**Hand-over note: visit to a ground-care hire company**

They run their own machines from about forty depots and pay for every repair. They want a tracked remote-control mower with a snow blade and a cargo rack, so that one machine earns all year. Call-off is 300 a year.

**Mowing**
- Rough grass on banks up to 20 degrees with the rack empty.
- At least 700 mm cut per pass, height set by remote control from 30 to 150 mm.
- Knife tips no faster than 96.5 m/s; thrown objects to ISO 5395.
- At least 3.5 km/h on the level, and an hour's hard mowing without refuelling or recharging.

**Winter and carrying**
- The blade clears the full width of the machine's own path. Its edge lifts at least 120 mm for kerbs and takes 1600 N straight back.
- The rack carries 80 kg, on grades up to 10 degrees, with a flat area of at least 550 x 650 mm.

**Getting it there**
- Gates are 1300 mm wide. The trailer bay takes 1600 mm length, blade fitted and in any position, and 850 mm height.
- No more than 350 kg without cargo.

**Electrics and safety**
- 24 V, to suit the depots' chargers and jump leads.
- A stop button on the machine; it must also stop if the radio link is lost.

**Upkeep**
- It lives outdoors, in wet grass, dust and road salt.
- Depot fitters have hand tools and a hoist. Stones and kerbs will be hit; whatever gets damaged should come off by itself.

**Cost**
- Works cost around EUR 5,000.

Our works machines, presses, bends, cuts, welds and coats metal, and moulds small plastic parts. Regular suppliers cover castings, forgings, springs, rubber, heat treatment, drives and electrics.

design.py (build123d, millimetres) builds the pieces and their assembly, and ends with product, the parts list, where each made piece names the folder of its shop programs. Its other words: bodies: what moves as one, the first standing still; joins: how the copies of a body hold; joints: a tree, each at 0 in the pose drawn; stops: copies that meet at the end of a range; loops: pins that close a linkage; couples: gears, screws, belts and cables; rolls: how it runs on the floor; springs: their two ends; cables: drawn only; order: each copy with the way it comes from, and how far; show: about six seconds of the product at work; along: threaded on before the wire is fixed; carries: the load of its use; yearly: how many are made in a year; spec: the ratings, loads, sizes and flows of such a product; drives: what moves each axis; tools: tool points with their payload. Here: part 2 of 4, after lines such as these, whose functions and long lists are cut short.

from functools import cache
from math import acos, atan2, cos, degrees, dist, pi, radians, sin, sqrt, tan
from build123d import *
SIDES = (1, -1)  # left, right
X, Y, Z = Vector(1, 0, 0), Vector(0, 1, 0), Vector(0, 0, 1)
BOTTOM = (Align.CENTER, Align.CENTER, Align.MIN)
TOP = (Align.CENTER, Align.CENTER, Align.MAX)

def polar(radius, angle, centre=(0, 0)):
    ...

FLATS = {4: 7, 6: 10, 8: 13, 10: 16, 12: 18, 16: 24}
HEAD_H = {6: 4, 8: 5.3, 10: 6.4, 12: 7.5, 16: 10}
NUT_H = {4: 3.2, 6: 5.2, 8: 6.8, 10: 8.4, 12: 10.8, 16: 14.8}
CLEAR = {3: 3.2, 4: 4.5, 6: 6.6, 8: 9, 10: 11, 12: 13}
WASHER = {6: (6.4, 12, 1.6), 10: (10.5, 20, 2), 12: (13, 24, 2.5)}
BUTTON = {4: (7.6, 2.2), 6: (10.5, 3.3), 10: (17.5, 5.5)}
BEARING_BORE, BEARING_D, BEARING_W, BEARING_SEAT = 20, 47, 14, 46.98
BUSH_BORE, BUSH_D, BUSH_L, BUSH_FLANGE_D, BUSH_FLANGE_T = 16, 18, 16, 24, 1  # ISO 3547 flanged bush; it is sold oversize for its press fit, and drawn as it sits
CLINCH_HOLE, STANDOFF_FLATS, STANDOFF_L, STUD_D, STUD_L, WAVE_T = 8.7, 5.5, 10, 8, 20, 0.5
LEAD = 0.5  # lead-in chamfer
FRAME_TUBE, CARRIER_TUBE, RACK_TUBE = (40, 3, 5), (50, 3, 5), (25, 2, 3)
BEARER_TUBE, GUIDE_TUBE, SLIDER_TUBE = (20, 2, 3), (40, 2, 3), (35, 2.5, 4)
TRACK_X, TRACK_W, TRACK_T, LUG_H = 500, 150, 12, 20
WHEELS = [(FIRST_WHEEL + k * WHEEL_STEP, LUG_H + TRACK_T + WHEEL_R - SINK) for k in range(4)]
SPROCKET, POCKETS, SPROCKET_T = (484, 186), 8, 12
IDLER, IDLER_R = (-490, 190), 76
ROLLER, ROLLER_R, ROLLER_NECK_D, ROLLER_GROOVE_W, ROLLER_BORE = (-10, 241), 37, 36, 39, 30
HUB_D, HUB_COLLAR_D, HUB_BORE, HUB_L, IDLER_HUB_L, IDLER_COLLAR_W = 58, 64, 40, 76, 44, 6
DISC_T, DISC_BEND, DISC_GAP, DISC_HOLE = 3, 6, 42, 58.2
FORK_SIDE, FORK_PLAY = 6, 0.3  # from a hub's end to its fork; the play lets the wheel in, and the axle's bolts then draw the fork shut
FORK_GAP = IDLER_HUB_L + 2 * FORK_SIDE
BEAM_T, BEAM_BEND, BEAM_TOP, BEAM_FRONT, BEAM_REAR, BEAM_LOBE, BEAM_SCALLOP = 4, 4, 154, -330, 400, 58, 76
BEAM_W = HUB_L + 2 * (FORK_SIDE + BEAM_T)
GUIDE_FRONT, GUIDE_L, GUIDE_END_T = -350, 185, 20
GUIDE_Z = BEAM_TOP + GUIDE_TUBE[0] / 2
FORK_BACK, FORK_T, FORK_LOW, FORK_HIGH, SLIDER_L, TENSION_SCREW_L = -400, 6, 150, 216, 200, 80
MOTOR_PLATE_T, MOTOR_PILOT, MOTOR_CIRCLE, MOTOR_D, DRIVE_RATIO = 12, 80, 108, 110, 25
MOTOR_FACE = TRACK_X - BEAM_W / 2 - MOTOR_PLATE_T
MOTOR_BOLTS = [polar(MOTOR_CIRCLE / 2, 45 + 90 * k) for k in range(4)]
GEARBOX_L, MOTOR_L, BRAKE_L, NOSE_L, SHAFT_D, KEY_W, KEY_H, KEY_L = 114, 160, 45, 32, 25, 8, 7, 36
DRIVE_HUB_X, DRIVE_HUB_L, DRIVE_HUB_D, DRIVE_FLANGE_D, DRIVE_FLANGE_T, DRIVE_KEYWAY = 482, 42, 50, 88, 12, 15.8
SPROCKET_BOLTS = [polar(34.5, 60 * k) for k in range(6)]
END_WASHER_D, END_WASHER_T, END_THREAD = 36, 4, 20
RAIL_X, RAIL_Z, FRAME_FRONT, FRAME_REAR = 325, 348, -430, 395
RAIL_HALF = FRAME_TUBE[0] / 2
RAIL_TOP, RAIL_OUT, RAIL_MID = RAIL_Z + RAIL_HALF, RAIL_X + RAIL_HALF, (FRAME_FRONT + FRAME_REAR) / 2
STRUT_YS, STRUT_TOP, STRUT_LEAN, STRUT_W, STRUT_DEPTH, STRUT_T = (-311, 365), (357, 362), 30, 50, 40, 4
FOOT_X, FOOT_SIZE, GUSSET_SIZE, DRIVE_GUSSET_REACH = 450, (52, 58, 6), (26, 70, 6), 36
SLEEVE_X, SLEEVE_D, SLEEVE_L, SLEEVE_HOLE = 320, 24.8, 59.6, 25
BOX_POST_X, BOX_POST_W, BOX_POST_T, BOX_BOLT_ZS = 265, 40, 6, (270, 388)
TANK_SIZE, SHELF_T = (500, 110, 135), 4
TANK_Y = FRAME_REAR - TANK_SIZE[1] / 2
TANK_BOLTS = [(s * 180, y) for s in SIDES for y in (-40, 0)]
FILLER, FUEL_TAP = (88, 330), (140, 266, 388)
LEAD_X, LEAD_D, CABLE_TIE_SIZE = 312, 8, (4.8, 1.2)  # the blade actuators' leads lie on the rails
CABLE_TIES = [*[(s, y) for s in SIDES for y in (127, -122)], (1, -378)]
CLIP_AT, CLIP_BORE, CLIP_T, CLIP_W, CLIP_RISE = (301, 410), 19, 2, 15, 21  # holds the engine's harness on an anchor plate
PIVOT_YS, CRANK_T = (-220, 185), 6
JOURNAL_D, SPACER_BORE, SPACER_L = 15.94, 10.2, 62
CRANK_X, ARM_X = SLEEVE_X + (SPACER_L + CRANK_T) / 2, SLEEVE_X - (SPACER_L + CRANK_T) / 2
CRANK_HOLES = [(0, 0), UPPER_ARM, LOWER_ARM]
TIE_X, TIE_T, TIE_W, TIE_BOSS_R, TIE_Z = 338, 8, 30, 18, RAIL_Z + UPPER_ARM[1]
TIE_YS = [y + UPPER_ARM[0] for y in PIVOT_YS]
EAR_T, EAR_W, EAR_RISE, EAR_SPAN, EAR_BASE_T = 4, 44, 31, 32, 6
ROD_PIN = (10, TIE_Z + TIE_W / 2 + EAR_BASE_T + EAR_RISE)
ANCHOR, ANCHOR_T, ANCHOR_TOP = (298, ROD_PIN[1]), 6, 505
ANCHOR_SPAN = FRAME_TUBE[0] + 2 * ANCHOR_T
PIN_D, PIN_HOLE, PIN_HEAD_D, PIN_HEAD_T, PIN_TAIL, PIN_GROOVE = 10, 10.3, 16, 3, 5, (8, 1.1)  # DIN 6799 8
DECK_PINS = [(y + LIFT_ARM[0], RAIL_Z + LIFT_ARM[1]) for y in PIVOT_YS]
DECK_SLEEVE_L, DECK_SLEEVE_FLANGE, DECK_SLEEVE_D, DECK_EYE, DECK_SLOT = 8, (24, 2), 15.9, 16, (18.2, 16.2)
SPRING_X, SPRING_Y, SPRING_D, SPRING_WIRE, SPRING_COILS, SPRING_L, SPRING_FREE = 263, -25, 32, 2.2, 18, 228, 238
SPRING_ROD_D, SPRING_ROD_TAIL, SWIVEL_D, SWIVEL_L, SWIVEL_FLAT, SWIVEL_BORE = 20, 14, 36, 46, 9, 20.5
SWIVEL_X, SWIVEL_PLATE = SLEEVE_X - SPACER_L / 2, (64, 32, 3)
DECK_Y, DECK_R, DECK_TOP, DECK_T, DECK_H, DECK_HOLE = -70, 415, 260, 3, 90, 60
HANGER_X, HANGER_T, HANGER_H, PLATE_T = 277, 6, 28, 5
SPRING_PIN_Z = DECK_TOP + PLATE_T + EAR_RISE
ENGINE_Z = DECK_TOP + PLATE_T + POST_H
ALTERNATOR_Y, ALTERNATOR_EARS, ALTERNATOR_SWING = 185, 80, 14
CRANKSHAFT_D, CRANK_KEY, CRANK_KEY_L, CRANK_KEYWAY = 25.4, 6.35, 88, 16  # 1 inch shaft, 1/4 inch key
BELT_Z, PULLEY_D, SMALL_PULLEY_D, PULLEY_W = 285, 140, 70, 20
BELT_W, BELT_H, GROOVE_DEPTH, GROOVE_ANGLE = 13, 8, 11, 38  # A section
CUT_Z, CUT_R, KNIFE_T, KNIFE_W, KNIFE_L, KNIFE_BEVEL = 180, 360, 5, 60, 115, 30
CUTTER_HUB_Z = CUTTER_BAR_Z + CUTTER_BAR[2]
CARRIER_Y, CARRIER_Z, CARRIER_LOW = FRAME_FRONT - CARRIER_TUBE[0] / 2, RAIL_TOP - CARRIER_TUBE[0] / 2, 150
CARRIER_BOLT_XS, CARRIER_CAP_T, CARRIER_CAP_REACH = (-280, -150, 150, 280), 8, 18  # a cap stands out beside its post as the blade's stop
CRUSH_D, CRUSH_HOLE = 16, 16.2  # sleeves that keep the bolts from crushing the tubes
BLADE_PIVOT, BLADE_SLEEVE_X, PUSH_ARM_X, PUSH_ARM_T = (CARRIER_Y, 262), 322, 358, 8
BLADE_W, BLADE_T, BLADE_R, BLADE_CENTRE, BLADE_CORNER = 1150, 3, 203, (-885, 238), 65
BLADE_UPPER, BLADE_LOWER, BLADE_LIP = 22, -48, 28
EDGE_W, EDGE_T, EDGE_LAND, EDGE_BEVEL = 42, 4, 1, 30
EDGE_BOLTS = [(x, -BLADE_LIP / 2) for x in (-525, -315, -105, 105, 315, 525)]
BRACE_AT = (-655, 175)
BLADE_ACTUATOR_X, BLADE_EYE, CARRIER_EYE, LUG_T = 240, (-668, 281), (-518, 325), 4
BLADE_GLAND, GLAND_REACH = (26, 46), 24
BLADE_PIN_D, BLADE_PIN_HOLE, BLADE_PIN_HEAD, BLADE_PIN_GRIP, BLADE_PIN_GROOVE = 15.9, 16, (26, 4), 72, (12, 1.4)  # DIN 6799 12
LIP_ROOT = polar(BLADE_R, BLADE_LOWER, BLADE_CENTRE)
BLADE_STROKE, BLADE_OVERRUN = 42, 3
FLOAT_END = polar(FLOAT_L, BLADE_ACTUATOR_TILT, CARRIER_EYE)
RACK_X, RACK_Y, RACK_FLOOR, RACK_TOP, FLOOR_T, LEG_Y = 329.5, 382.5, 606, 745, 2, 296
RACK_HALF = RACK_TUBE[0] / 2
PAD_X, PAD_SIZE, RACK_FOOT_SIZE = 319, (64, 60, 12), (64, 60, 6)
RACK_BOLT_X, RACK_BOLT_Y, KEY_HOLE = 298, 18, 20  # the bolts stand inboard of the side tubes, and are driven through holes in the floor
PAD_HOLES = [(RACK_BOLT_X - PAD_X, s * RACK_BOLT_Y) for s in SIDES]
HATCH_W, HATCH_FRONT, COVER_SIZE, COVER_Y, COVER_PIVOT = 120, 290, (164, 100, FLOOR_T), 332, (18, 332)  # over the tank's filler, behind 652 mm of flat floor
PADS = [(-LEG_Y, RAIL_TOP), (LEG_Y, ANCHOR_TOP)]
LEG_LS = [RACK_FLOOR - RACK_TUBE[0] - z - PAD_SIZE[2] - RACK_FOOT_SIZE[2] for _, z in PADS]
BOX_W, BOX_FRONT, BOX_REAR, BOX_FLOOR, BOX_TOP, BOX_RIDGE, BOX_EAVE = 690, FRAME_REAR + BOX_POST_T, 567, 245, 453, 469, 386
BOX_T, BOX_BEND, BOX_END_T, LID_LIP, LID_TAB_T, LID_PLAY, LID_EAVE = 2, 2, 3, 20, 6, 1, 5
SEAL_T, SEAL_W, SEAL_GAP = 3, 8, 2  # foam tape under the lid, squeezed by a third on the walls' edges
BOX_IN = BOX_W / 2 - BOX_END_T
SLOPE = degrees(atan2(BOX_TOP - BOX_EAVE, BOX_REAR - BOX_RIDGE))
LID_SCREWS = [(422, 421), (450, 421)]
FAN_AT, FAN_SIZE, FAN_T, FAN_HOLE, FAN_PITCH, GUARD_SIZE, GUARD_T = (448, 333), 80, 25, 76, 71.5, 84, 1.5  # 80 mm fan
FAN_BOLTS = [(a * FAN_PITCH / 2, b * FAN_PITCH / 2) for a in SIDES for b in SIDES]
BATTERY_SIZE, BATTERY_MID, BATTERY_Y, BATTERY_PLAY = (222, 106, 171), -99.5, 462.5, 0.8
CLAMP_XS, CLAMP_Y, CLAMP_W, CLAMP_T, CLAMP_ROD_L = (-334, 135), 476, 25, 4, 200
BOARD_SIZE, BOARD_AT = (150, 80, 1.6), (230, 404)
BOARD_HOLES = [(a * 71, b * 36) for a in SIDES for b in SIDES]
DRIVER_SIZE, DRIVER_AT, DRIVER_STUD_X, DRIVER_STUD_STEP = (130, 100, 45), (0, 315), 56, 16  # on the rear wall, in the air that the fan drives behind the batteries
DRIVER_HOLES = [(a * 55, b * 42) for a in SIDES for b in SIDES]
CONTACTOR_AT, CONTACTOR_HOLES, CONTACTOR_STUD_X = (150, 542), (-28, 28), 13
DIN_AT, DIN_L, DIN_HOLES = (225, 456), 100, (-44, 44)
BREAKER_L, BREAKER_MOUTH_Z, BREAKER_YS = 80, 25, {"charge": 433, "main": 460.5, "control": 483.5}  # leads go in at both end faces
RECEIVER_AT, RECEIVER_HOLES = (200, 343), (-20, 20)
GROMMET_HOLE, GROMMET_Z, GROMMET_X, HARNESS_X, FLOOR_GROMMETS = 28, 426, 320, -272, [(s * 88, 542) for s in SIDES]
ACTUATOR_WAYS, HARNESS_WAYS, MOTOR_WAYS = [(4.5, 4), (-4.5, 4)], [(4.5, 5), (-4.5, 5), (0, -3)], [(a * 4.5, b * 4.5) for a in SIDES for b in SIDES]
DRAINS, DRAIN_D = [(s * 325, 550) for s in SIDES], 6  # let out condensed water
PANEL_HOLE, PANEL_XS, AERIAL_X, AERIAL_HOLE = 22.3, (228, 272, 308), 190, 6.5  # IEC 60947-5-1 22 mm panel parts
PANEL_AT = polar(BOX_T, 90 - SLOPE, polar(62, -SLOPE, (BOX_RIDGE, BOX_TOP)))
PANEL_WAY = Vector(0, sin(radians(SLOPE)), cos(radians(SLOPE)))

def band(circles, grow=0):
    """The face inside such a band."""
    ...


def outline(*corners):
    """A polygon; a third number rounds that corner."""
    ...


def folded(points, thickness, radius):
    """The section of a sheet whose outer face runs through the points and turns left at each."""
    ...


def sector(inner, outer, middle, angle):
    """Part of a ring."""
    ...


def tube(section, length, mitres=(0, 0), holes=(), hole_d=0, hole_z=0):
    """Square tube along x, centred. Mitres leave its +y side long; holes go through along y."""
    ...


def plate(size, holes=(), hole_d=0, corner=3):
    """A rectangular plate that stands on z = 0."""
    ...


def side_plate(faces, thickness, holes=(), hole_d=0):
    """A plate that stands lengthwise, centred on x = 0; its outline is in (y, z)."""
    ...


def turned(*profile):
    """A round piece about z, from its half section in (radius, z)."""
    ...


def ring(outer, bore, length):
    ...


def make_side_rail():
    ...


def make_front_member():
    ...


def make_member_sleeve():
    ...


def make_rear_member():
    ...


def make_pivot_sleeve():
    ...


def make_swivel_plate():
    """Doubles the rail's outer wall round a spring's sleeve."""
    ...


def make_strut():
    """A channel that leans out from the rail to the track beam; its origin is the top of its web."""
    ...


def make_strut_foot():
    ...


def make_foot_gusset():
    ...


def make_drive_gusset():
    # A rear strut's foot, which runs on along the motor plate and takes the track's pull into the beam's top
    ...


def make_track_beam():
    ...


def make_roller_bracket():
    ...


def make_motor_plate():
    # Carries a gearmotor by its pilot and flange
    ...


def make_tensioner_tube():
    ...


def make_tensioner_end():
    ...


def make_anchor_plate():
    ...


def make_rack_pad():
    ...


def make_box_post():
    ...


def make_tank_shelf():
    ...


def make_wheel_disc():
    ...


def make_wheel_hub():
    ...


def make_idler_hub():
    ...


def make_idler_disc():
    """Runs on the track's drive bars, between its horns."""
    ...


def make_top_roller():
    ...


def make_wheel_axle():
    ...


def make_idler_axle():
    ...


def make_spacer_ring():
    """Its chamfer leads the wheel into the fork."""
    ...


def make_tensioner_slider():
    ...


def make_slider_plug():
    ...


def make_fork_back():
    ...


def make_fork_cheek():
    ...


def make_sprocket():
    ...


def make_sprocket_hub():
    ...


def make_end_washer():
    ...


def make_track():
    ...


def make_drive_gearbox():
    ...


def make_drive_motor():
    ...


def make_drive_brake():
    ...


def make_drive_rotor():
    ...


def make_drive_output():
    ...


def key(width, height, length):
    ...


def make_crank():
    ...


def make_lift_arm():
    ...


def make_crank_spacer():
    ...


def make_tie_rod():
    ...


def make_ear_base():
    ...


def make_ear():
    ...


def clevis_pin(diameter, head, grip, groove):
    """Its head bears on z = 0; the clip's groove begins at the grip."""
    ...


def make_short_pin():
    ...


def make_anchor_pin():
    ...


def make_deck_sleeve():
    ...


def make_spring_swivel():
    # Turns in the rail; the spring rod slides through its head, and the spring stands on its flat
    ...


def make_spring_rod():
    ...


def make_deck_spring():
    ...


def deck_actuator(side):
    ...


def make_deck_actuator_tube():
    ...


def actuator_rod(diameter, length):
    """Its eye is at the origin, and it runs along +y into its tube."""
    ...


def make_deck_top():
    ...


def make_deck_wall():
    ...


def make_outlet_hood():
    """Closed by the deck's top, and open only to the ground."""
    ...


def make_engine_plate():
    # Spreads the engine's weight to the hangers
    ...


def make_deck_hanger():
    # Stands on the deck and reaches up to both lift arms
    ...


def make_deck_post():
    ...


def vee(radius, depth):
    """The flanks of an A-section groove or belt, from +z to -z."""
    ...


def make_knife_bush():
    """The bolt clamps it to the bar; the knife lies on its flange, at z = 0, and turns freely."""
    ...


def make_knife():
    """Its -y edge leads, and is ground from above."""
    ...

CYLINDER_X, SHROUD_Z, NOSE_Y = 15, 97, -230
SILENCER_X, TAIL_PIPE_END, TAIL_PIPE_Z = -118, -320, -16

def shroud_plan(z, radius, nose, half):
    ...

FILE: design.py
def make_engine_shroud():
    rows = [(125, 128, NOSE_Y, 76), (134, 128, NOSE_Y + 6, 73), (165, 127, NOSE_Y + 44, 68), (192, 122, NOSE_Y + 86, 60), (205, 104, NOSE_Y + 118, 44)]
    with BuildPart() as part:
        extrude(shroud_plan(SHROUD_Z, *rows[0][1:]), rows[0][0] - SHROUD_Z, dir=Z)
        loft([shroud_plan(*row) for row in rows], ruled=True)
        nose = Plane((CYLINDER_X, NOSE_Y + 46, 158), x_dir=X, z_dir=(0, -0.6, 0.8))
        with BuildSketch(nose):  # raised panel
            RectangleRounded(104, 92, 10)
        extrude(amount=13, taper=25)
        with BuildSketch(nose.offset(13)), Locations((0, 25)):  # badge
            RectangleRounded(62, 22, 3)
        extrude(amount=1.5)
        revolve(Plane.XZ * outline((0, 204), (86, 204), (86, 214, 4), (76, 214), (68, 242, 5), (0, 242)), Axis.Z)  # fan guard
        with Locations((0, 0, 236)), PolarLocations(52, 24):
            Box(50, 4, 36, mode=Mode.SUBTRACT)
        with Locations(Plane((CYLINDER_X, NOSE_Y, 110), z_dir=-Y)):
            Cylinder(6, 4, align=BOTTOM)
        with Locations((CYLINDER_X - 35, NOSE_Y, 108)):  # slot beside the screw
            Box(6, 8, 14, mode=Mode.SUBTRACT)
        with Locations(Plane((105, 50, 140), z_dir=(1, 0.3, 0))):  # fuel pump
            Cylinder(10, 40, align=BOTTOM)
            with Locations((0, 0, 36)):
                Cylinder(21, 16, align=BOTTOM)
    return part.part


def make_air_cleaner():
    with BuildPart() as part:
        cover = outline((126, -214, 14), (188, -214, 20), (196, -50, 18), (134, -50, 10))
        extrude(Pos(0, 0, 96) * cover, 72)
        fillet(part.edges().group_by(Axis.Z)[-1], 7)
        with BuildSketch(Plane.XY.offset(88)):  # base
            add(cover)
            offset(amount=-4)
        extrude(amount=8)
        knobs = [(156, -178), (162, -88)]
        extrude(Pos(0, 0, 164) * band([(knob, 17) for knob in knobs]), 4, dir=Z, mode=Mode.SUBTRACT)
        with Locations(*[(*knob, 164) for knob in knobs]):
            Cylinder(11, 6, align=BOTTOM)
            Box(24, 6, 12, align=BOTTOM)
    return part.part


def make_silencer():
    with BuildPart() as part:
        with BuildSketch(Plane.XZ.offset(128)):
            with Locations((SILENCER_X, 40)):
                RectangleRounded(96, 70, 22)
        extrude(amount=112)
        for y in (146, 172, 198, 224):  # ribs of the heat guard
            with BuildSketch(Plane.XZ.offset(y)):
                with Locations((SILENCER_X, 40)):
                    RectangleRounded(104, 78, 26)
            extrude(amount=7)
        with BuildSketch(Plane.XY.offset(75)), Locations((SILENCER_X, -234), (SILENCER_X, -138)):  # the guard's screws
            RegularPolygon(5.5, 6)
        extrude(amount=7)
        with Locations(Plane((CYLINDER_X - 70, -212, 45), z_dir=-X)):
            Cylinder(11, 24, align=BOTTOM)
        # The tail pipe leaves underneath and blows forward, midway between deck and frame, clear of pivots and leads
        with BuildLine() as pipe:
            FilletPolyline((SILENCER_X, -205, 20), (SILENCER_X, -205, TAIL_PIPE_Z), (SILENCER_X, TAIL_PIPE_END, TAIL_PIPE_Z), radius=18)
        with BuildSketch(Plane((SILENCER_X, TAIL_PIPE_END, TAIL_PIPE_Z), z_dir=Y)):
            Circle(12)
            Circle(10.5, mode=Mode.SUBTRACT)
        sweep(path=pipe.line)
    return part.part


CRANK_SHOULDER, CRANK_TIP = BELT_Z + PULLEY_W / 2 - ENGINE_Z, CUTTER_HUB_Z + 3 - ENGINE_Z


def make_crankshaft():
    r = CRANKSHAFT_D / 2
    with BuildPart() as part:
        section = outline((0, 85), (17.5, 85), (17.5, 69.9), (58, 69.9), (58, 30.1), (17.5, 30.1), (17.5, CRANK_SHOULDER), (r, CRANK_SHOULDER), (r, CRANK_TIP + LEAD), (r - LEAD, CRANK_TIP), (5.55, CRANK_TIP), (5.55, CRANK_TIP + 32), (0, CRANK_TIP + 32))
        revolve(Plane.XZ * section, Axis.Z)
        with Locations((r - CRANK_KEY / 2, 0, (CRANK_SHOULDER + CRANK_TIP) / 2)):
            Box(CRANK_KEY, CRANK_KEY, CRANK_KEY_L, align=(Align.MIN, Align.CENTER, Align.CENTER), mode=Mode.SUBTRACT)
    return part.part


def make_alternator():
    # Bought; its slotted ear sets the belt's tension
    with BuildPart() as part:
        revolve(Plane.XZ * outline((8.6, 0), (60, 0), (60, 44), (62, 44), (62, 76), (60, 76), (60, 122, 14), (0, 122), (0, 104), (8.6, 104), (8.6, 90), (41, 90), (41, 30), (8.6, 30)), Axis.Z)
        with BuildLine(mode=Mode.PRIVATE) as swing:
            CenterArc((-ALTERNATOR_EARS, 0), 2 * ALTERNATOR_EARS, -ALTERNATOR_SWING / 2, ALTERNATOR_SWING)
        with BuildSketch():
            SlotCenterToCenter(2 * ALTERNATOR_EARS, 46)
            SlotArc(swing.edge(), 40)
            Circle(30, mode=Mode.SUBTRACT)
            with Locations((-ALTERNATOR_EARS, 0)):
                Circle(CLEAR[10] / 2, mode=Mode.SUBTRACT)
            SlotArc(swing.edge(), CLEAR[10], mode=Mode.SUBTRACT)
        extrude(amount=12)
        with Locations((0, 0, 96)), PolarLocations(60, 16):
            Box(10, 8, 22, mode=Mode.SUBTRACT)
    return part.part


def make_alternator_rotor():
    rim, mid, face = SMALL_PULLEY_D / 2, BELT_Z - ENGINE_Z, PULLEY_W / 2
    return turned((0, 103), (8.5, 103), (8.5, 89.9), (40.5, 89.9), (40.5, 30.1), (8.5, 30.1), (8.5, mid + face), (rim, mid + face), *[(r, mid + z) for r, z in vee(rim, GROOVE_DEPTH)], (rim, mid - face), (0, mid - face))


def make_fuel_tank():
    with BuildPart() as part:
        Box(*TANK_SIZE, align=BOTTOM)
        fillet(part.edges(), 8)
        with Locations((0, 0, 4)):
            Box(*[side - 8 for side in TANK_SIZE], align=BOTTOM, mode=Mode.SUBTRACT)
        with Locations(*TANK_BOLTS):
            Cylinder(10, 20, align=BOTTOM)
            Hole(4, 14)
        with Locations(Plane(Vector(FUEL_TAP) - (0, TANK_Y, RAIL_TOP + SHELF_T), x_dir=X, z_dir=Y)):  # tap and its lever
            Cylinder(8, 21, align=BOTTOM)
            with Locations((0, -11, 9)):
                Box(26, 8, 5)
        with Locations((FILLER[0], FILLER[1] - TANK_Y, TANK_SIZE[2] - 2)):  # filler and cap
            Cylinder(24, 12, align=BOTTOM)
            with Locations((0, 0, 10)):
                Cylinder(32, 24, align=BOTTOM)
                with PolarLocations(32, 10):
                    Cylinder(4, 24, align=BOTTOM, mode=Mode.SUBTRACT)
    return part.part


# Snow blade

def make_carrier_beam():
    """Lies on its side, so that its mitres meet the posts."""
    with BuildPart() as part:
        add(tube(CARRIER_TUBE, 2 * RAIL_X, (45, 45)))
        with Locations(*[(x, RAIL_Z - CARRIER_Z) for x in CARRIER_BOLT_XS]):
            Hole(CRUSH_HOLE / 2, CARRIER_TUBE[0])
    return part.part


def make_carrier_sleeve():
    return ring(CRUSH_D, CLEAR[10], CARRIER_TUBE[0])


CARRIER_POST_L = CARRIER_Z - CARRIER_LOW


def make_carrier_post():
    return tube(CARRIER_TUBE, CARRIER_POST_L, (0, 45), [BLADE_PIVOT[1] - CARRIER_LOW - CARRIER_POST_L / 2], SLEEVE_HOLE)


def make_carrier_cap():
    """Closes a post but for a drain, and stands out toward +x."""
    return plate((CARRIER_TUBE[0] + CARRIER_CAP_REACH, CARRIER_TUBE[0], CARRIER_CAP_T), [(-CARRIER_CAP_REACH / 2, 0)], 8, CARRIER_TUBE[2])


def make_carrier_lug():
    face = CARRIER_Y - CARRIER_TUBE[0] / 2
    with BuildPart() as part:
        with BuildSketch(Plane.YZ):
            add(band([((face - 1, CARRIER_Z - 23), 1), ((face - 1, CARRIER_Z + 22), 1), (CARRIER_EYE, 13)]))
            add(band([(CARRIER_EYE, PIN_HOLE / 2), (FLOAT_END, PIN_HOLE / 2)]), mode=Mode.SUBTRACT)
        extrude(amount=LUG_T / 2, both=True)
    return part.part


def make_snow_blade():
    """About the centre of its curve."""
    back, lip = BLADE_R + BLADE_T, BLADE_LOWER - 90
    with BuildPart() as part:
        with BuildSketch(Plane.YZ):
            add(sector(BLADE_R, back, (BLADE_UPPER + BLADE_LOWER) / 2, BLADE_UPPER - BLADE_LOWER))
            add(outline(polar(BLADE_R, BLADE_LOWER), polar(back, BLADE_LOWER), polar(BLADE_LIP, lip, polar(back, BLADE_LOWER)), polar(BLADE_LIP, lip, polar(BLADE_R, BLADE_LOWER))))
        extrude(amount=BLADE_W / 2, both=True)
        tilt = BLADE_UPPER - 6
        top = (BLADE_R + BLADE_T / 2) * sin(radians(BLADE_UPPER - tilt))
        with BuildSketch(Plane((0, 0, 0), x_dir=X, z_dir=(0, *polar(-1, tilt)))):
            with Locations((0, top - BLADE_R)):
                RectangleRounded(BLADE_W, 2 * BLADE_R, BLADE_CORNER)
        extrude(amount=-2 * BLADE_R, mode=Mode.INTERSECT)
        holes_through([(x, *polar(-y, lip, polar(BLADE_R, BLADE_LOWER))) for x, y in EDGE_BOLTS], (0, *polar(1, BLADE_LOWER)), CLEAR[8])
    return part.part


def make_blade_edge():
    """Bolted on the front of the blade's lip; its -y edge is ground."""
    with BuildPart() as part:
        section = outline((0, 0), (0, EDGE_T), (-EDGE_W + (EDGE_T - EDGE_LAND) / tan(radians(EDGE_BEVEL)), EDGE_T), (-EDGE_W, EDGE_LAND), (-EDGE_W, 0))
        extrude(Plane.YZ * section, BLADE_W / 2, both=True)
        with Locations(*EDGE_BOLTS):
            Hole(CLEAR[8] / 2, EDGE_T)
    return part.part


def behind_blade(face, thickness, hole, hole_d):
    """A plate whose front edge fits the blade's back."""
    with BuildPart() as part:
        with BuildSketch(Plane.YZ):
            add(face)
            with Locations(BLADE_CENTRE):
                Circle(BLADE_R + BLADE_T, mode=Mode.SUBTRACT)
            with Locations(hole):
                Circle(hole_d / 2, mode=Mode.SUBTRACT)
        extrude(amount=thickness / 2, both=True)
    return part.part


def eye_angle(stroke):
    """The angle at the blade's pivot between the two eyes of an actuator that is so much longer."""
    a, b, c = dist(BLADE_PIVOT, BLADE_EYE), dist(BLADE_PIVOT, CARRIER_EYE), dist(BLADE_EYE, CARRIER_EYE) + stroke
    return degrees(acos((a * a + b * b - c * c) / (2 * a * b)))


def make_push_arm():
    # Its heel lies flat against the carrier's cap when the blade is right down
    face, low = -CARRIER_TUBE[0] / 2, CARRIER_LOW - CARRIER_CAP_T - 12 - BLADE_PIVOT[1]
    heel = Pos(BLADE_PIVOT) * Rot(0, 0, eye_angle(0) - eye_angle(BLADE_STROKE / 2)) * outline((face, low, 8), (face, -20), (-150, low - 30))
    arm = band([(BLADE_PIVOT, 23), (polar(BLADE_R - 30, -11, BLADE_CENTRE), 8), (polar(BLADE_R - 12, -38, BLADE_CENTRE), 8), ((BRACE_AT[0] - 30, BRACE_AT[1] - 42), 12)])
    return behind_blade(arm + heel, PUSH_ARM_T, BLADE_PIVOT, BLADE_PIN_HOLE)


def make_blade_rib():
    # Carries an actuator's eye down to the brace
    (y, z), low = BLADE_EYE, BRACE_AT[1] + FRAME_TUBE[0] / 2
    return behind_blade(outline((y - 40, low), (BRACE_AT[0] + 14, low), (y + 11, z - 35, 20), (y + 11, z + 11, 10), (y - 40, z + 11)), LUG_T, BLADE_EYE, PIN_HOLE)


def make_blade_brace():
    return tube(FRAME_TUBE, 2 * PUSH_ARM_X - PUSH_ARM_T)


def make_blade_pin():
    return clevis_pin(BLADE_PIN_D, BLADE_PIN_HEAD, BLADE_PIN_GRIP, BLADE_PIN_GROOVE)


def make_blade_actuator():
    """Bought: its origin is the eye on the blade, and its rod points to +y."""
    with BuildPart() as part:
        extrude(Plane.YZ * band([((0, 0), 10), ((12, 0), 10)]), 11, both=True)
        extrude(Plane.XZ.offset(-14) * band([((0, 0), 19), ((0, 40), 20)]), -24)
        with Locations(Plane.XZ.offset(-14)):
            Cylinder(15.5, 104, align=TOP)
            with Locations((0, 0, -96)):  # wiper cap
                Cylinder(16.5, 8, align=TOP)
            with PolarLocations(15.5, 4, 45):  # ribs
                Box(3, 4, 96, align=TOP)
            with Locations((0, 40, 0)):
                Cylinder(19, 96, align=TOP)
                Cylinder(20, 44, align=TOP)  # collar
                Cylinder(15, 1, align=BOTTOM)  # cover and its screw
                Cylinder(6, 3, align=BOTTOM)
        with Locations(Plane((0, *BLADE_GLAND), z_dir=X)):  # the lead may leave on either side
            Cylinder(6, 2 * GLAND_REACH)
        with Locations(Plane.YZ):
            Hole(PIN_HOLE / 2, 20)
        with Locations(Plane.XZ.offset(-40)):
            Cylinder(10.1, 80, align=TOP, mode=Mode.SUBTRACT)
    return part.part


# Rack

def make_rack_side():
    return tube(RACK_TUBE, 2 * RACK_Y, (45, 45))


def make_rack_end():
    return tube(RACK_TUBE, 2 * RACK_X, (45, 45))


RACK_POST_L, BEARER_L = RACK_TOP - RACK_TUBE[0] - RACK_FLOOR, 2 * (RACK_X - RACK_HALF)


def make_rack_post():
    return tube(RACK_TUBE, RACK_POST_L)


def make_front_leg():
    return tube(RACK_TUBE, LEG_LS[0])


def make_rear_leg():
    return tube(RACK_TUBE, LEG_LS[1])


def make_rack_bearer():
    return tube(BEARER_TUBE, BEARER_L)


def make_rack_floor():
    """Its corners are cut back to drain."""
    with BuildPart() as part:
        with BuildSketch():
            RectangleRounded(BEARER_L, 2 * (RACK_Y - RACK_HALF), 10)
            with GridLocations(2 * RACK_BOLT_X, 2 * LEG_Y, 2, 2), GridLocations(0, 2 * RACK_BOLT_Y, 1, 2):
                Circle(KEY_HOLE / 2, mode=Mode.SUBTRACT)
            with Locations((FILLER[0], RACK_Y)):  # hatch
                RectangleRounded(HATCH_W, 2 * (RACK_Y - HATCH_FRONT), 25, mode=Mode.SUBTRACT)
            with Locations(COVER_PIVOT):
                Circle(CLEAR[6] / 2, mode=Mode.SUBTRACT)
        extrude(amount=FLOOR_T)
    return part.part


def make_filler_cover():
    """Lies on the floor and its end tube, and is swung aside about one screw."""
    return plate(COVER_SIZE, [(COVER_PIVOT[0] - FILLER[0], COVER_PIVOT[1] - COVER_Y)], CLEAR[6], 14)


def make_rack_foot():
    return plate(RACK_FOOT_SIZE, PAD_HOLES, CLEAR[10])


# Rear box

def holes_through(places, way, diameter):
    """Drills the piece that is being built."""
    with Locations(*[Plane(place, z_dir=way) for place in places]):
        Hole(diameter / 2, 2 * BOX_T)


def make_box_tray():
    wall = lambda y, places, at=(0, 0): [(at[0] + x, y, at[1] + z) for x, z in places]
    floor = lambda places: [(x, y, BOX_FLOOR) for x, y in places]
    with BuildPart() as part:
        extrude(Plane.YZ * folded([(BOX_FRONT, BOX_TOP - SEAL_GAP), (BOX_FRONT, BOX_FLOOR), (BOX_REAR, BOX_FLOOR), (BOX_REAR, BOX_EAVE - SEAL_GAP)], BOX_T, BOX_BEND), BOX_IN, both=True)
        holes_through(wall(BOX_FRONT, [(s * BOX_POST_X, z) for s in SIDES for z in BOX_BOLT_ZS]), Y, STUD_D)
        holes_through(wall(BOX_FRONT, BOARD_HOLES, BOARD_AT), Y, CLEAR[3])
        holes_through(wall(BOX_FRONT, [(x, 0) for x in RECEIVER_HOLES], RECEIVER_AT) + wall(BOX_REAR, DRIVER_HOLES, DRIVER_AT), Y, CLEAR[4])
        holes_through(wall(BOX_FRONT, [(x, GROMMET_Z) for x in (GROMMET_X, -GROMMET_X, HARNESS_X)]), Y, GROMMET_HOLE)
        holes_through(floor(FLOOR_GROMMETS), Z, GROMMET_HOLE)
        holes_through(floor(DRAINS), Z, DRAIN_D)
        holes_through(floor([(x, CLAMP_Y) for x in CLAMP_XS]), Z, CLINCH_HOLE)
        holes_through(floor([(CONTACTOR_AT[0] + x, CONTACTOR_AT[1]) for x in CONTACTOR_HOLES] + [(DIN_AT[0], DIN_AT[1] + y) for y in DIN_HOLES]), Z, CLEAR[4])
    return part.part


def roof(rise, front, rear):
    """The rear end, ridge and front end of a line that runs so far above the lid's underside."""
    ridge = (BOX_RIDGE + rise * tan(radians(SLOPE / 2)), BOX_TOP + rise)
    return [(rear, ridge[1] - (rear - ridge[0]) * tan(radians(SLOPE))), ridge, (front, ridge[1])]


def make_box_end():
    with BuildPart() as part:
        with BuildSketch(Plane.YZ):
            eave, ridge, front = roof(-SEAL_GAP, BOX_FRONT, BOX_REAR)
            add(outline((BOX_FRONT, BOX_FLOOR, BOX_BEND), (BOX_REAR, BOX_FLOOR, BOX_BEND), (*eave, 1), (*ridge, 4), (*front, 1)))
            with Locations(*LID_SCREWS):
                Circle(CLEAR[6] / 2, mode=Mode.SUBTRACT)
            with Locations(FAN_AT):
                Circle(FAN_HOLE / 2, mode=Mode.SUBTRACT)
                with Locations(*FAN_BOLTS):
                    Circle(CLEAR[4] / 2, mode=Mode.SUBTRACT)
        extrude(amount=BOX_END_T / 2, both=True)
    return part.part


def make_box_lid():
    """It overhangs the end walls, and its lips lap over the others."""
    front, rear = BOX_FRONT - BOX_T - LID_PLAY, BOX_REAR + BOX_T + LID_PLAY
    with BuildPart() as part:
        section = folded([(rear, BOX_EAVE - LID_LIP), *roof(BOX_T, front, rear), (front, BOX_TOP - LID_LIP / 2)], BOX_T, BOX_BEND)
        extrude(Plane.YZ * section, BOX_W / 2 + LID_EAVE, both=True)
        holes_through([(x, *PANEL_AT) for x in PANEL_XS], PANEL_WAY, PANEL_HOLE)
        holes_through([(AERIAL_X, *PANEL_AT)], PANEL_WAY, AERIAL_HOLE)
    return part.part


def make_lid_seal():
    """Bought tape, stuck round the lid's underside."""
    front, rear = BOX_FRONT - LID_PLAY, BOX_REAR + LID_PLAY
    with BuildPart() as part:
        extrude(Plane.YZ * outline(*[(*corner, BOX_BEND) for corner in roof(0, front, rear)], *roof(-SEAL_T, front, rear)[::-1]), BOX_IN + SEAL_W, both=True)
        with Locations((0, (front + rear) / 2, BOX_FLOOR)):
            Box(2 * BOX_IN, rear - front - 2 * SEAL_W, BOX_TOP, align=BOTTOM, mode=Mode.SUBTRACT)
    return part.part


def make_lid_tab():
    (front, z), (rear, _) = LID_SCREWS
    return side_plate([outline((front - 12, z - 12, 5), (rear + 12, z - 12, 5), (rear + 12, BOX_TOP), (front - 12, BOX_TOP))], LID_TAB_T, LID_SCREWS, 6)


def make_fan_guard():
    with BuildPart() as part:
        with BuildSketch():
            RectangleRounded(GUARD_SIZE, GUARD_SIZE, 5)
            with Locations(*FAN_BOLTS):
                Circle(CLEAR[4] / 2, mode=Mode.SUBTRACT)
            for row in range(-6, 7):
                with Locations((0, 5 * row)):
                    SlotOverall(2 * round(sqrt((FAN_HOLE / 2 - 2) ** 2 - (5 * row) ** 2)), 3.5, mode=Mode.SUBTRACT)
        extrude(amount=GUARD_T)
    return part.part


def make_battery_clamp():
    span = CLAMP_XS[1] - CLAMP_XS[0]
    return plate((span + 14, CLAMP_W, CLAMP_T), [(s * span / 2, 0) for s in SIDES], CLEAR[6])


def make_battery_stop():
    """Welded on the floor round a battery's end, which lies toward +x."""
    half, web, reach = BATTERY_SIZE[1] / 2 + BATTERY_PLAY, 3.5, 20
    with BuildPart() as part:
        extrude(outline((reach, -half), (0, -half), (0, half), (reach, half), (reach, half + web), (-5, half + web, 3), (-5, -half - web, 3), (reach, -half - web)), BOX_END_T)
    return part.part


def make_control_board():
    return plate(BOARD_SIZE, BOARD_HOLES, CLEAR[3], 2)


# Electrical parts, bought; each stands on z = 0

def make_battery():
    with BuildPart() as part:
        Box(*BATTERY_SIZE, align=BOTTOM)
        fillet(part.edges().filter_by(Axis.Z), 5)
        with Locations((0, -34, BATTERY_SIZE[2])), GridLocations(180, 0, 2, 1):
            Box(18, 18, 6, align=BOTTOM)
            Cylinder(5, 10, align=BOTTOM)
    return part.part


def make_track_driver():
    body = DRIVER_SIZE[0] - 36
    with BuildPart() as part:
        Box(*DRIVER_SIZE[:2], 12, align=BOTTOM)
        Box(body, *DRIVER_SIZE[1:], align=BOTTOM)
        with Locations((0, 0, DRIVER_SIZE[2])), GridLocations(0, 9, 1, 10):  # cooling fins
            Box(body, 6, 14, align=TOP, mode=Mode.SUBTRACT)
        with Locations(*[(s * DRIVER_STUD_X, (row - 2) * DRIVER_STUD_STEP) for s, rows in zip(SIDES, (5, 3)) for row in range(rows)]):  # three phases a side, and the supply
            Cylinder(4.5, 24, align=BOTTOM)
        with Locations(*DRIVER_HOLES):
            Hole(2, 9)
    return part.part


def make_contactor():
    with BuildPart() as part:
        Box(68, 42, 10, align=BOTTOM)
        Box(44, 42, 56, align=BOTTOM)
        with GridLocations(2 * CONTACTOR_STUD_X, 0, 2, 1):
            Cylinder(4, 74, align=BOTTOM)
        with Locations(*[(x, 0) for x in CONTACTOR_HOLES]):
            Hole(2, 9)
    return part.part


def make_din_rail():
    """EN 60715, 35 x 7.5."""
    with BuildPart() as part:
        extrude(Plane.YZ * outline(*[(s * y, z) for s in SIDES for y, z in ((13.5, 0), (13.5, 6.5), (17.5, 6.5), (17.5, 7.5), (12.5, 7.5), (12.5, 1))[::s]]), DIN_L / 2, both=True)
        with Locations(*[(x, 0) for x in DIN_HOLES]):
            Hole(CLEAR[4] / 2, 2)
    return part.part


def breaker(width):
    """Clips on the 35 mm rail; its clamps open to the end faces, and their screws to the shoulders."""
    half, shoulder, height = BREAKER_L / 2, 50, 72
    with BuildPart() as part:
        side = ((17.5, 7.5), (17.5, 6.5), (16.8, 6.5), (16.8, 5), (18, 3), (half, 3), (half, shoulder), (22, shoulder), (22, height))
        extrude(Plane.YZ * outline(*[(s * y, z) for s in SIDES for y, z in side[::s]]), width / 2, both=True)
        with Locations((0, 0, height)):
            Box(width - 6, 10, 7, align=BOTTOM)
        with Locations((0, 0, shoulder)), GridLocations(0, BREAKER_L - 16, 1, 2):
            Hole(3, 5)
        with Locations((0, 0, BREAKER_MOUTH_Z)), GridLocations(0, BREAKER_L, 1, 2):
            Box(width / 2, 12, 12, mode=Mode.SUBTRACT)
    return part.part


def make_receiver():
    with BuildPart() as part:
        Box(52, 32, 18, align=BOTTOM)
        fillet(part.edges().filter_by(Axis.Z), 4)
        with Locations(*[(x, 0) for x in RECEIVER_HOLES]):
            Hole(2, 9)
    return part.part


def make_fan():
    with BuildPart() as part:
        with BuildSketch():
            RectangleRounded(FAN_SIZE, FAN_SIZE, 4)
            Circle(FAN_HOLE / 2, mode=Mode.SUBTRACT)
            Circle(16)
            with PolarLocations(27, 7):
                Rectangle(26, 5, rotation=20)
            with Locations(*FAN_BOLTS):
                Circle(CLEAR[4] / 2, mode=Mode.SUBTRACT)
        extrude(amount=FAN_T)
    return part.part


def panel_part(*head):
    """Its 22 mm threaded barrel hangs under the panel's face."""
    return turned((0, -30), (11, -30), (11, 0), *head)


def make_grommet(ways, cable_d):
    r = GROMMET_HOLE / 2
    with BuildPart() as part:
        revolve(Plane.XZ * outline((0, -2), (r + 2, -2), (r + 2, 0), (r, 0), (r, BOX_T), (r + 0.8, BOX_T), (r - 0.8, BOX_T + 3), (0, BOX_T + 3)), Axis.Z)
        with Locations(*ways):
            Hole(cable_d / 2, 10)
    return part.part


def make_harness_clip():
    """Its tab lies on z = 0, with the screw's hole at the origin and the loop toward +y."""
    r = CLIP_BORE / 2 + CLIP_T
    with BuildPart() as part:
        with BuildSketch(Plane.YZ):
            with Locations((-CLIP_W / 2, 0)):
                Rectangle(CLIP_RISE + CLIP_W / 2, CLIP_T, align=Align.MIN)
            with Locations((CLIP_RISE, r)):
                Circle(r)
                Circle(CLIP_BORE / 2, mode=Mode.SUBTRACT)
        extrude(amount=CLIP_W / 2, both=True)
        Hole(CLEAR[6] / 2, CLIP_T)
    return part.part


def make_cable_tie():
    """Round a rail and the lead that lies on it."""
    (width, thickness), r = CABLE_TIE_SIZE, FRAME_TUBE[2]
    corner, lead = RAIL_HALF - r, (LEAD_X - RAIL_X, RAIL_HALF + LEAD_D / 2)
    loop = [((corner, -corner), r), ((corner, corner), r), (lead, LEAD_D / 2), ((-corner, corner), r), ((-corner, -corner), r)]
    with BuildPart() as part:
        with BuildSketch(Plane.XZ):
            add(band(loop, thickness))
            with Locations((lead[0] + LEAD_D, lead[1] + LEAD_D / 2)):  # head
                Rectangle(7, 5)
            add(band(loop), mode=Mode.SUBTRACT)
        extrude(amount=width / 2, both=True)
    return part.part


# Standard parts

def hexagon(flats, height, bore=0, shank=(0, 0), collar=0):
    with BuildPart() as part:
        with BuildSketch():
            RegularPolygon(flats / 2, 6, major_radius=False)
        extrude(amount=height)
        revolve(Plane.XZ * outline((flats / 2 - 0.2, height), (flats, height), (flats, height - 0.3 * flats)), Axis.Z, mode=Mode.SUBTRACT)
        if collar:
            Cylinder(0.45 * flats, height + collar, align=BOTTOM)
        if bore:
            Hole(bore / 2, 2 * height)
        else:
            Cylinder(shank[0] / 2, shank[1], align=TOP)
    return part.part


@cache
def bolt(d, length):
    return hexagon(FLATS[d], HEAD_H[d], shank=(d, length))


@cache
def nut(d, locking=True):
    return hexagon(FLATS[d], NUT_H[d], d, collar=max(1.8, 0.3 * d) * locking)

@cache
def washer(d):
    return ring(WASHER[d][1], WASHER[d][0], WASHER[d][2])


@cache
def button_screw(d, length):
    head, height = BUTTON[d]
    with BuildPart() as part:
        revolve(Plane.XZ * outline((0, -length), (d / 2, -length), (d / 2, 0), (head / 2, 0), (head / 2, 0.15 * height), (0.4 * head, 0.65 * height), (0.24 * head, height), (0, height)), Axis.Z)
        with BuildSketch(Plane.XY.offset(height)):
            RegularPolygon(0.31 * d, 6, major_radius=False)
        extrude(amount=-0.6 * height, mode=Mode.SUBTRACT)
    return part.part


@cache
def e_clip(groove, outer, thickness):
    with BuildPart() as part:
        with BuildSketch():
            Circle(outer / 2)
            Circle(groove / 2, mode=Mode.SUBTRACT)
            Rectangle(outer, 0.84 * groove, align=(Align.MIN, Align.CENTER), mode=Mode.SUBTRACT)
        extrude(amount=thickness)
    return part.part


def make_bush():
    bore, seat = BUSH_BORE / 2, BUSH_D / 2
    return turned((bore, BUSH_FLANGE_T), (BUSH_FLANGE_D / 2, BUSH_FLANGE_T), (BUSH_FLANGE_D / 2, 0), (seat, 0), (seat, -BUSH_L), (bore, -BUSH_L))


# Places of the copies; left before right, front before rear

def at(x, y, z, way=Z, across=None):
    return Plane((x, y, z), x_dir=across, z_dir=way).location


def upright(x, y, z, length):
    return at(x, y, z + length / 2, X, Z)


RUNNERS = [(s * TRACK_X, *place, length, wall) for s in SIDES for place, length, wall in [*[(w, HUB_L, BEAM_T) for w in WHEELS], (ROLLER, HUB_L, BEAM_T), (IDLER, IDLER_HUB_L, FORK_T)]]
CRANKS = [(s, y) for s in SIDES for y in PIVOT_YS]
CRANK_PINS = [(s, y + dy, RAIL_Z + dz) for s, y in CRANKS for dy, dz in CRANK_HOLES]
HANGER_PINS = [(s, *place) for s in SIDES for place in DECK_PINS]
SLEEVES = [*[(s * SLEEVE_X, y, RAIL_Z) for s in SIDES for y in (*PIVOT_YS, SPRING_Y)], *[(s * SLEEVE_X, y, TIE_Z) for s in SIDES for y in TIE_YS], *[(s * BLADE_SLEEVE_X, *BLADE_PIVOT) for s in SIDES]]
PINNED = [(TIE_X, ROD_PIN), (HANGER_X + (HANGER_T - EAR_SPAN) / 2, (SPRING_Y, SPRING_PIN_Z)), (BLADE_ACTUATOR_X, BLADE_EYE), (BLADE_ACTUATOR_X, CARRIER_EYE)]
SHORT_PINS = [at(s * (x + EAR_SPAN / 2), *place, s * X, Y) for x, place in PINNED for s in SIDES]
ANCHOR_PINS = [at(s * (RAIL_X + ANCHOR_SPAN / 2), *ANCHOR, s * X, Y) for s in SIDES]
BLADE_PINS = [at(s * (PUSH_ARM_X + PUSH_ARM_T / 2), *BLADE_PIVOT, s * X, Y) for s in SIDES]
DRIVES = [at(s * MOTOR_FACE, *SPROCKET, s * X, Y) for s in SIDES]
DRIVE_HUBS = [at(s * DRIVE_HUB_X, *SPROCKET, s * X, Y) for s in SIDES]
ENGINE, ALTERNATOR = Pos(0, DECK_Y, ENGINE_Z), Pos(0, ALTERNATOR_Y, ENGINE_Z)
KNIVES = [Pos(0, DECK_Y, CUT_Z) * Rot(0, 0, angle) for angle in (0, 180)]
WALL = Pos(0, DECK_Y, DECK_TOP - DECK_T)
RACK_ZS = (RACK_FLOOR - RACK_HALF, RACK_TOP - RACK_HALF)
RACK_FEET = [(s, y, z + PAD_SIZE[2]) for y, z in PADS for s in SIDES]
COVER_SCREW = Pos(*COVER_PIVOT, RACK_FLOOR + FLOOR_T)
CLIP = at(-(RAIL_X - ANCHOR_SPAN / 2), *CLIP_AT, X, Y)
FLOOR_Z, WALL_Y = BOX_FLOOR + BOX_T, BOX_FRONT + BOX_T
BOARD = at(BOARD_AT[0], WALL_Y + STANDOFF_L, BOARD_AT[1], Y, -X)
DRIVER = at(DRIVER_AT[0], BOX_REAR - BOX_T, DRIVER_AT[1], -Y, X)
PANEL, AERIAL = [at(x, *PANEL_AT, PANEL_WAY, X) for x in PANEL_XS], at(AERIAL_X, *PANEL_AT, PANEL_WAY, X)
GUARDS = [at(s * BOX_W / 2, *FAN_AT, s * X, Y) for s in SIDES]
BLADE_EDGE = Pos(0, *LIP_ROOT) * Rot(90 + BLADE_LOWER, 0, 0)
SPRING_FOOT = RAIL_Z + SWIVEL_FLAT
UNDER = Rot(180, 0, 0)


def runner_ends(beyond, outside=False):
    """Both ends of every wheel, so far beyond its hub, or beyond the plates that carry it."""
    return [at(x + k * (length / 2 + beyond + outside * (FORK_SIDE + wall)), y, z, k * X) for x, y, z, length, wall in RUNNERS for k in SIDES]


if __name__ == "__main__":
    rail, sleeve, bush, strut, foot, beam, bracket = make_side_rail(), make_pivot_sleeve(), make_bush(), make_strut(), make_strut_foot(), make_track_beam(), make_roller_bracket()
    motor_plate, guide, guide_end, anchor, pad, box_post = make_motor_plate(), make_tensioner_tube(), make_tensioner_end(), make_anchor_plate(), make_rack_pad(), make_box_post()
    disc, hub, idler_hub, idler_disc, roller, wheel_axle, idler_axle = make_wheel_disc(), make_wheel_hub(), make_idler_hub(), make_idler_disc(), make_top_roller(), make_wheel_axle(), make_idler_axle()
    inner_ring, outer_ring, spacer_ring = ring(28.6, BEARING_BORE, BEARING_W), ring(BEARING_D, 29.2, BEARING_W), make_spacer_ring()
    slider, plug, fork_back, cheek, track, sprocket, sprocket_hub, end_washer = make_tensioner_slider(), make_slider_plug(), make_fork_back(), make_fork_cheek(), make_track(), make_sprocket(), make_sprocket_hub(), make_end_washer()
    gearbox, motor, brake, rotor, output, drive_key = make_drive_gearbox(), make_drive_motor(), make_drive_brake(), make_drive_rotor(), make_drive_output(), key(KEY_W, KEY_H, KEY_L)
    crank, lift_arm, spacer, tie_rod, ear_base, ear, deck_sleeve = make_crank(), make_lift_arm(), make_crank_spacer(), make_tie_rod(), make_ear_base(), make_ear(), make_deck_sleeve()
    short_pin, anchor_pin, blade_pin, swivel, spring_rod, spring = make_short_pin(), make_anchor_pin(), make_blade_pin(), make_spring_swivel(), make_spring_rod(), make_deck_spring()
    deck_tube, deck_rod, blade_actuator, blade_rod = make_deck_actuator_tube(), actuator_rod(22, 158), make_blade_actuator(), actuator_rod(20, 94)
    hanger, deck_post, knife, member_sleeve, carrier_sleeve = make_deck_hanger(), make_deck_post(), make_knife(), make_member_sleeve(), make_carrier_sleeve()
    carrier_post, cap, lug, push_arm, rib = make_carrier_post(), make_carrier_cap(), make_carrier_lug(), make_push_arm(), make_blade_rib()
    rack_side, rack_end, rack_post, front_leg, rear_leg, bearer, rack_foot = make_rack_side(), make_rack_end(), make_rack_post(), make_front_leg(), make_rear_leg(), make_rack_bearer(), make_rack_foot()
    box_end, lid_tab, guard, battery, grommet, motor_grommet = make_box_end(), make_lid_tab(), make_fan_guard(), make_battery(), make_grommet(ACTUATOR_WAYS, 8), make_grommet(MOTOR_WAYS, 7)
    gusset, battery_stop, standoff, panel_nut = make_foot_gusset(), make_battery_stop(), hexagon(STANDOFF_FLATS, STANDOFF_L, 3), hexagon(27, 6, 22)
    drive_gusset, swivel_plate, knife_bush, cable_tie = make_drive_gusset(), make_swivel_plate(), make_knife_bush(), make_cable_tie()
    box_stud = turned((0, 0), (STUD_D / 2, 0), (STUD_D / 2, STUD_L - LEAD), (STUD_D / 2 - LEAD, STUD_L), (0, STUD_L))
    vent_filter = turned((0, -BOX_END_T), (FAN_HOLE / 2, -BOX_END_T), (FAN_HOLE / 2, 0), (0, 0))
    clinch_nut = turned((3, -0.9), (CLINCH_HOLE / 2, -0.9), (CLINCH_HOLE / 2, 0), (5.5, 0), (5.5, 4), (3, 4))
    battery_rod = turned((0, -CLAMP_ROD_L), (3, -CLAMP_ROD_L), (3, 0), (0, 0))
    board_screw = turned((0, -6), (1.5, -6), (1.5, 0), (2.8, 0), (2.8, 1.1), (1.6, 2.4), (0, 2.4))

    assembly = Compound(children=[
        *[at(s * RAIL_X, RAIL_MID, RAIL_Z, s * Z, -Y) * rail for s in SIDES],  # Side rail
        at(0, FRAME_FRONT + RAIL_HALF, RAIL_Z, Z, -X) * make_front_member(),  # Front member-1
        *[at(x, FRAME_FRONT, RAIL_Z, Y) * member_sleeve for x in CARRIER_BOLT_XS],  # Member sleeve
        Pos(0, FRAME_REAR - RAIL_HALF, RAIL_Z) * make_rear_member(),  # Rear member-1
        *[at(*place, X) * sleeve for place in SLEEVES],  # Pivot sleeve
        *[at(x + k * SLEEVE_L / 2, y, z, k * X) * bush for x, y, z in SLEEVES for k in SIDES],  # Pivot bush
        *[at(s * RAIL_OUT, SPRING_Y, RAIL_Z, s * X, Y) * swivel_plate for s in SIDES],  # Swivel plate
        *[at(s * STRUT_TOP[0], y, STRUT_TOP[1], Z, s * X) * strut for s in SIDES for y in STRUT_YS],  # Strut
        *[Pos(s * FOOT_X, STRUT_YS[0], BEAM_TOP) * foot for s in SIDES],  # Strut foot
        *[at(0, 0, BEAM_TOP + FOOT_SIZE[2] / 2, s * Z, s * X) * drive_gusset for s in SIDES],  # Drive gusset
        *[Pos(s * TRACK_X, 0, 0) * beam for s in SIDES],  # Track beam
        *[at(s * (TRACK_X - BEAM_W / 2), STRUT_YS[0] - s * GUSSET_SIZE[2] / 2, BEAM_TOP, s * Y, -s * X) * gusset for s in SIDES],  # Foot gusset
        *[Pos(s * TRACK_X, ROLLER[0], BEAM_TOP) * bracket for s in SIDES],  # Roller bracket
        *[Pos(s * (MOTOR_FACE + MOTOR_PLATE_T / 2), 0, 0) * motor_plate for s in SIDES],  # Motor plate
        *[at(s * TRACK_X, GUIDE_FRONT + GUIDE_L / 2, GUIDE_Z, Z, Y) * guide for s in SIDES],  # Tensioner tube
        *[at(s * TRACK_X, GUIDE_FRONT + GUIDE_L, GUIDE_Z, Y, X) * guide_end for s in SIDES],  # Tensioner end
        *[Pos(s * (RAIL_X + k * (RAIL_HALF + ANCHOR_T / 2)), 0, 0) * anchor for s in SIDES for k in SIDES],  # Anchor plate
        *[at(s * PAD_X, y, z, Z, s * X) * pad for y, z in PADS for s in SIDES],  # Rack pad
        *[at(s * BOX_POST_X, FRAME_REAR, sum(BOX_BOLT_ZS) / 2, Y, X) * box_post for s in SIDES],  # Box post
        Pos(0, TANK_Y, RAIL_TOP) * make_tank_shelf(),  # Tank shelf-1
        CLIP * make_harness_clip(),  # Harness clip-1
        CLIP * Pos(0, 0, CLIP_T) * button_screw(6, 16),  # Clip screw-1
        CLIP * Pos(0, 0, -ANCHOR_T) * UNDER * nut(6),  # Clip nut-1
        *[at(s * RAIL_X, y, RAIL_Z, Z, s * X) * cable_tie for s, y in CABLE_TIES],  # Cable tie

        *[at(s * TRACK_X, *w, X) * hub for s in SIDES for w in WHEELS],  # Wheel hub
        *[at(s * TRACK_X + k * DISC_GAP / 2, *w, k * X) * disc for s in SIDES for w in WHEELS for k in SIDES],  # Wheel disc
        *[at(s * TRACK_X, *ROLLER, X) * roller for s in SIDES],  # Top roller
        *[at(s * TRACK_X, *IDLER, X) * idler_hub for s in SIDES],  # Idler hub
        *[at(s * TRACK_X, *IDLER, X) * idler_disc for s in SIDES],  # Idler disc
        *[at(s * TRACK_X, *w, X) * wheel_axle for s in SIDES for w in (*WHEELS, ROLLER)],  # Wheel axle
        *[at(s * TRACK_X, *IDLER, X) * idler_axle for s in SIDES],  # Idler axle
        *[place * inner_ring for place in runner_ends(-BEARING_W)],  # Bearing inner ring
        *[place * outer_ring for place in runner_ends(-BEARING_W)],  # Bearing outer ring
        *[place * spacer_ring for place in runner_ends(0)],  # Spacer ring
        *[place * washer(12) for place in runner_ends(0, True)],  # Axle washer
        *[place * bolt(12, 25) for place in runner_ends(WASHER[12][2], True)],  # Axle bolt
        *[at(s * TRACK_X, FORK_BACK + SLIDER_L / 2, GUIDE_Z, Z, Y) * slider for s in SIDES],  # Tensioner slider
        *[at(s * TRACK_X, FORK_BACK + SLIDER_L, GUIDE_Z, Y, X) * plug for s in SIDES],  # Slider plug
        *[at(s * TRACK_X, FORK_BACK, (FORK_LOW + FORK_HIGH) / 2, -Y, X) * fork_back for s in SIDES],  # Fork back
        *[Pos(s * (TRACK_X + k * (FORK_GAP + FORK_T) / 2), 0, 0) * cheek for s in SIDES for k in SIDES],  # Fork cheek
        *[at(s * TRACK_X, FORK_BACK + SLIDER_L + FORK_T + TENSION_SCREW_L, GUIDE_Z, Y) * bolt(16, TENSION_SCREW_L) for s in SIDES],  # Tension screw
        *[at(s * TRACK_X, GUIDE_FRONT + GUIDE_L + GUIDE_END_T, GUIDE_Z, Y) * nut(16, False) for s in SIDES],  # Tension lock nut
        *[Pos(s * TRACK_X, 0, 0) * track for s in SIDES],  # Track

        *[place * gearbox for place in DRIVES],  # Drive gearbox
        *[place * motor for place in DRIVES],  # Drive motor
        *[place * brake for place in DRIVES],  # Drive brake
        *[place * rotor for place in DRIVES],  # Drive rotor
        *[place * output for place in DRIVES],  # Drive output
        *[place * Pos(*hole, MOTOR_PLATE_T) * bolt(10, 25) for place in DRIVES for hole in MOTOR_BOLTS],  # Gearbox bolt
        *[place * Pos(SHAFT_D / 2 - 4, 0, DRIVE_HUB_L / 2) * drive_key for place in DRIVE_HUBS],  # Drive key
        *[place * sprocket_hub for place in DRIVE_HUBS],  # Sprocket hub
        *[place * Pos(0, 0, DRIVE_FLANGE_T + SPROCKET_T / 2) * sprocket for place in DRIVE_HUBS],  # Sprocket
        *[place * Pos(*hole, DRIVE_FLANGE_T + SPROCKET_T) * bolt(8, 25) for place in DRIVE_HUBS for hole in SPROCKET_BOLTS],  # Sprocket bolt
        *[place * Pos(0, 0, DRIVE_HUB_L) * end_washer for place in DRIVE_HUBS],  # End washer
        *[place * Pos(0, 0, DRIVE_HUB_L + END_WASHER_T) * bolt(10, 20) for place in DRIVE_HUBS],  # End bolt

        *[Pos(s * CRANK_X, y, RAIL_Z) * crank for s, y in CRANKS],  # Crank
        *[Pos(s * ARM_X, y, RAIL_Z) * lift_arm for s, y in CRANKS],  # Lift arm
        *[at(s * SLEEVE_X, y, z, X) * spacer for s, y, z in CRANK_PINS],  # Crank spacer
        *[at(s * (CRANK_X + CRANK_T / 2), y, z, s * X) * washer(10) for s, y, z in CRANK_PINS],  # Crank washer
        *[at(s * (CRANK_X + CRANK_T / 2 + WASHER[10][2]), y, z, s * X) * bolt(10, 90) for s, y, z in CRANK_PINS],  # Crank bolt
        *[at(s * (ARM_X - CRANK_T / 2), y, z, -s * X) * nut(10) for s, y, z in CRANK_PINS],  # Crank nut
        *[Pos(s * TIE_X, sum(TIE_YS) / 2, TIE_Z) * tie_rod for s in SIDES],  # Tie rod
        *[Pos(s * TIE_X, ROD_PIN[0], TIE_Z + TIE_W / 2) * ear_base for s in SIDES],  # Ear base
        *[Pos(s * (TIE_X + k * (EAR_SPAN - EAR_T) / 2), ROD_PIN[0], ROD_PIN[1] - EAR_RISE) * ear for s in SIDES for k in SIDES],  # Ear
        Pos(TIE_X, *ANCHOR) * deck_actuator(1),  # Left deck actuator-1
        Pos(-TIE_X, *ANCHOR) * deck_actuator(-1),  # Right deck actuator-1
        *[Pos(s * TIE_X, *ANCHOR) * deck_tube for s in SIDES],  # Deck actuator tube
        *[Pos(s * TIE_X, *ROD_PIN) * deck_rod for s in SIDES],  # Deck actuator rod
        *[place * short_pin for place in SHORT_PINS],  # Short pin
        *[place * anchor_pin for place in ANCHOR_PINS],  # Anchor pin
        *[place * Pos(0, 0, -span - LEAD - 1.05) * e_clip(PIN_GROOVE[0], 16, 1) for places, span in ((SHORT_PINS, EAR_SPAN), (ANCHOR_PINS, ANCHOR_SPAN)) for place in places],  # Pin clip
        *[at(s * (ARM_X - CRANK_T / 2), y, z, -s * X) * deck_sleeve for s, y, z in HANGER_PINS],  # Deck sleeve
        *[at(s * (HANGER_X - DECK_SLEEVE_L / 2), y, z, -s * X) * washer(10) for s, y, z in HANGER_PINS],  # Hanger washer
        *[at(s * (ARM_X + CRANK_T / 2), y, z, s * X) * bolt(10, 30) for s, y, z in HANGER_PINS],  # Hanger bolt
        *[at(s * (HANGER_X - DECK_SLEEVE_L / 2 - WASHER[10][2]), y, z, -s * X) * nut(10) for s, y, z in HANGER_PINS],  # Hanger nut
        *[at(s * SWIVEL_X, SPRING_Y, RAIL_Z, s * X, Z) * swivel for s in SIDES],  # Spring swivel
        *[at(s * (SWIVEL_X + SPACER_L), SPRING_Y, RAIL_Z, s * X) * washer(10) for s in SIDES],  # Swivel washer
        *[Pos(s * SPRING_X, SPRING_Y, SPRING_PIN_Z) * spring_rod for s in SIDES],  # Spring rod
        *[Pos(s * SPRING_X, SPRING_Y, SPRING_FOOT) * spring for s in SIDES],  # Deck spring
        *[Pos(s * SPRING_X, SPRING_Y, SPRING_FOOT + SPRING_L) * end_washer for s in SIDES],  # End washer
        *[Pos(s * SPRING_X, SPRING_Y, SPRING_FOOT + SPRING_L + END_WASHER_T) * bolt(10, 20) for s in SIDES],  # End bolt
        *[at(s * (SWIVEL_X + SPACER_L + WASHER[10][2]), SPRING_Y, RAIL_Z, s * X) * bolt(10, 20) for s in SIDES],  # End bolt

        Pos(0, DECK_Y, DECK_TOP) * make_deck_top(),  # Deck top-1
        WALL * make_deck_wall(),  # Deck wall-1
        WALL * make_outlet_hood(),  # Outlet hood-1
        Pos(0, DECK_Y, DECK_TOP) * make_engine_plate(),  # Engine plate-1
        *[Pos(s * HANGER_X, 0, 0) * hanger for s in SIDES],  # Deck hanger
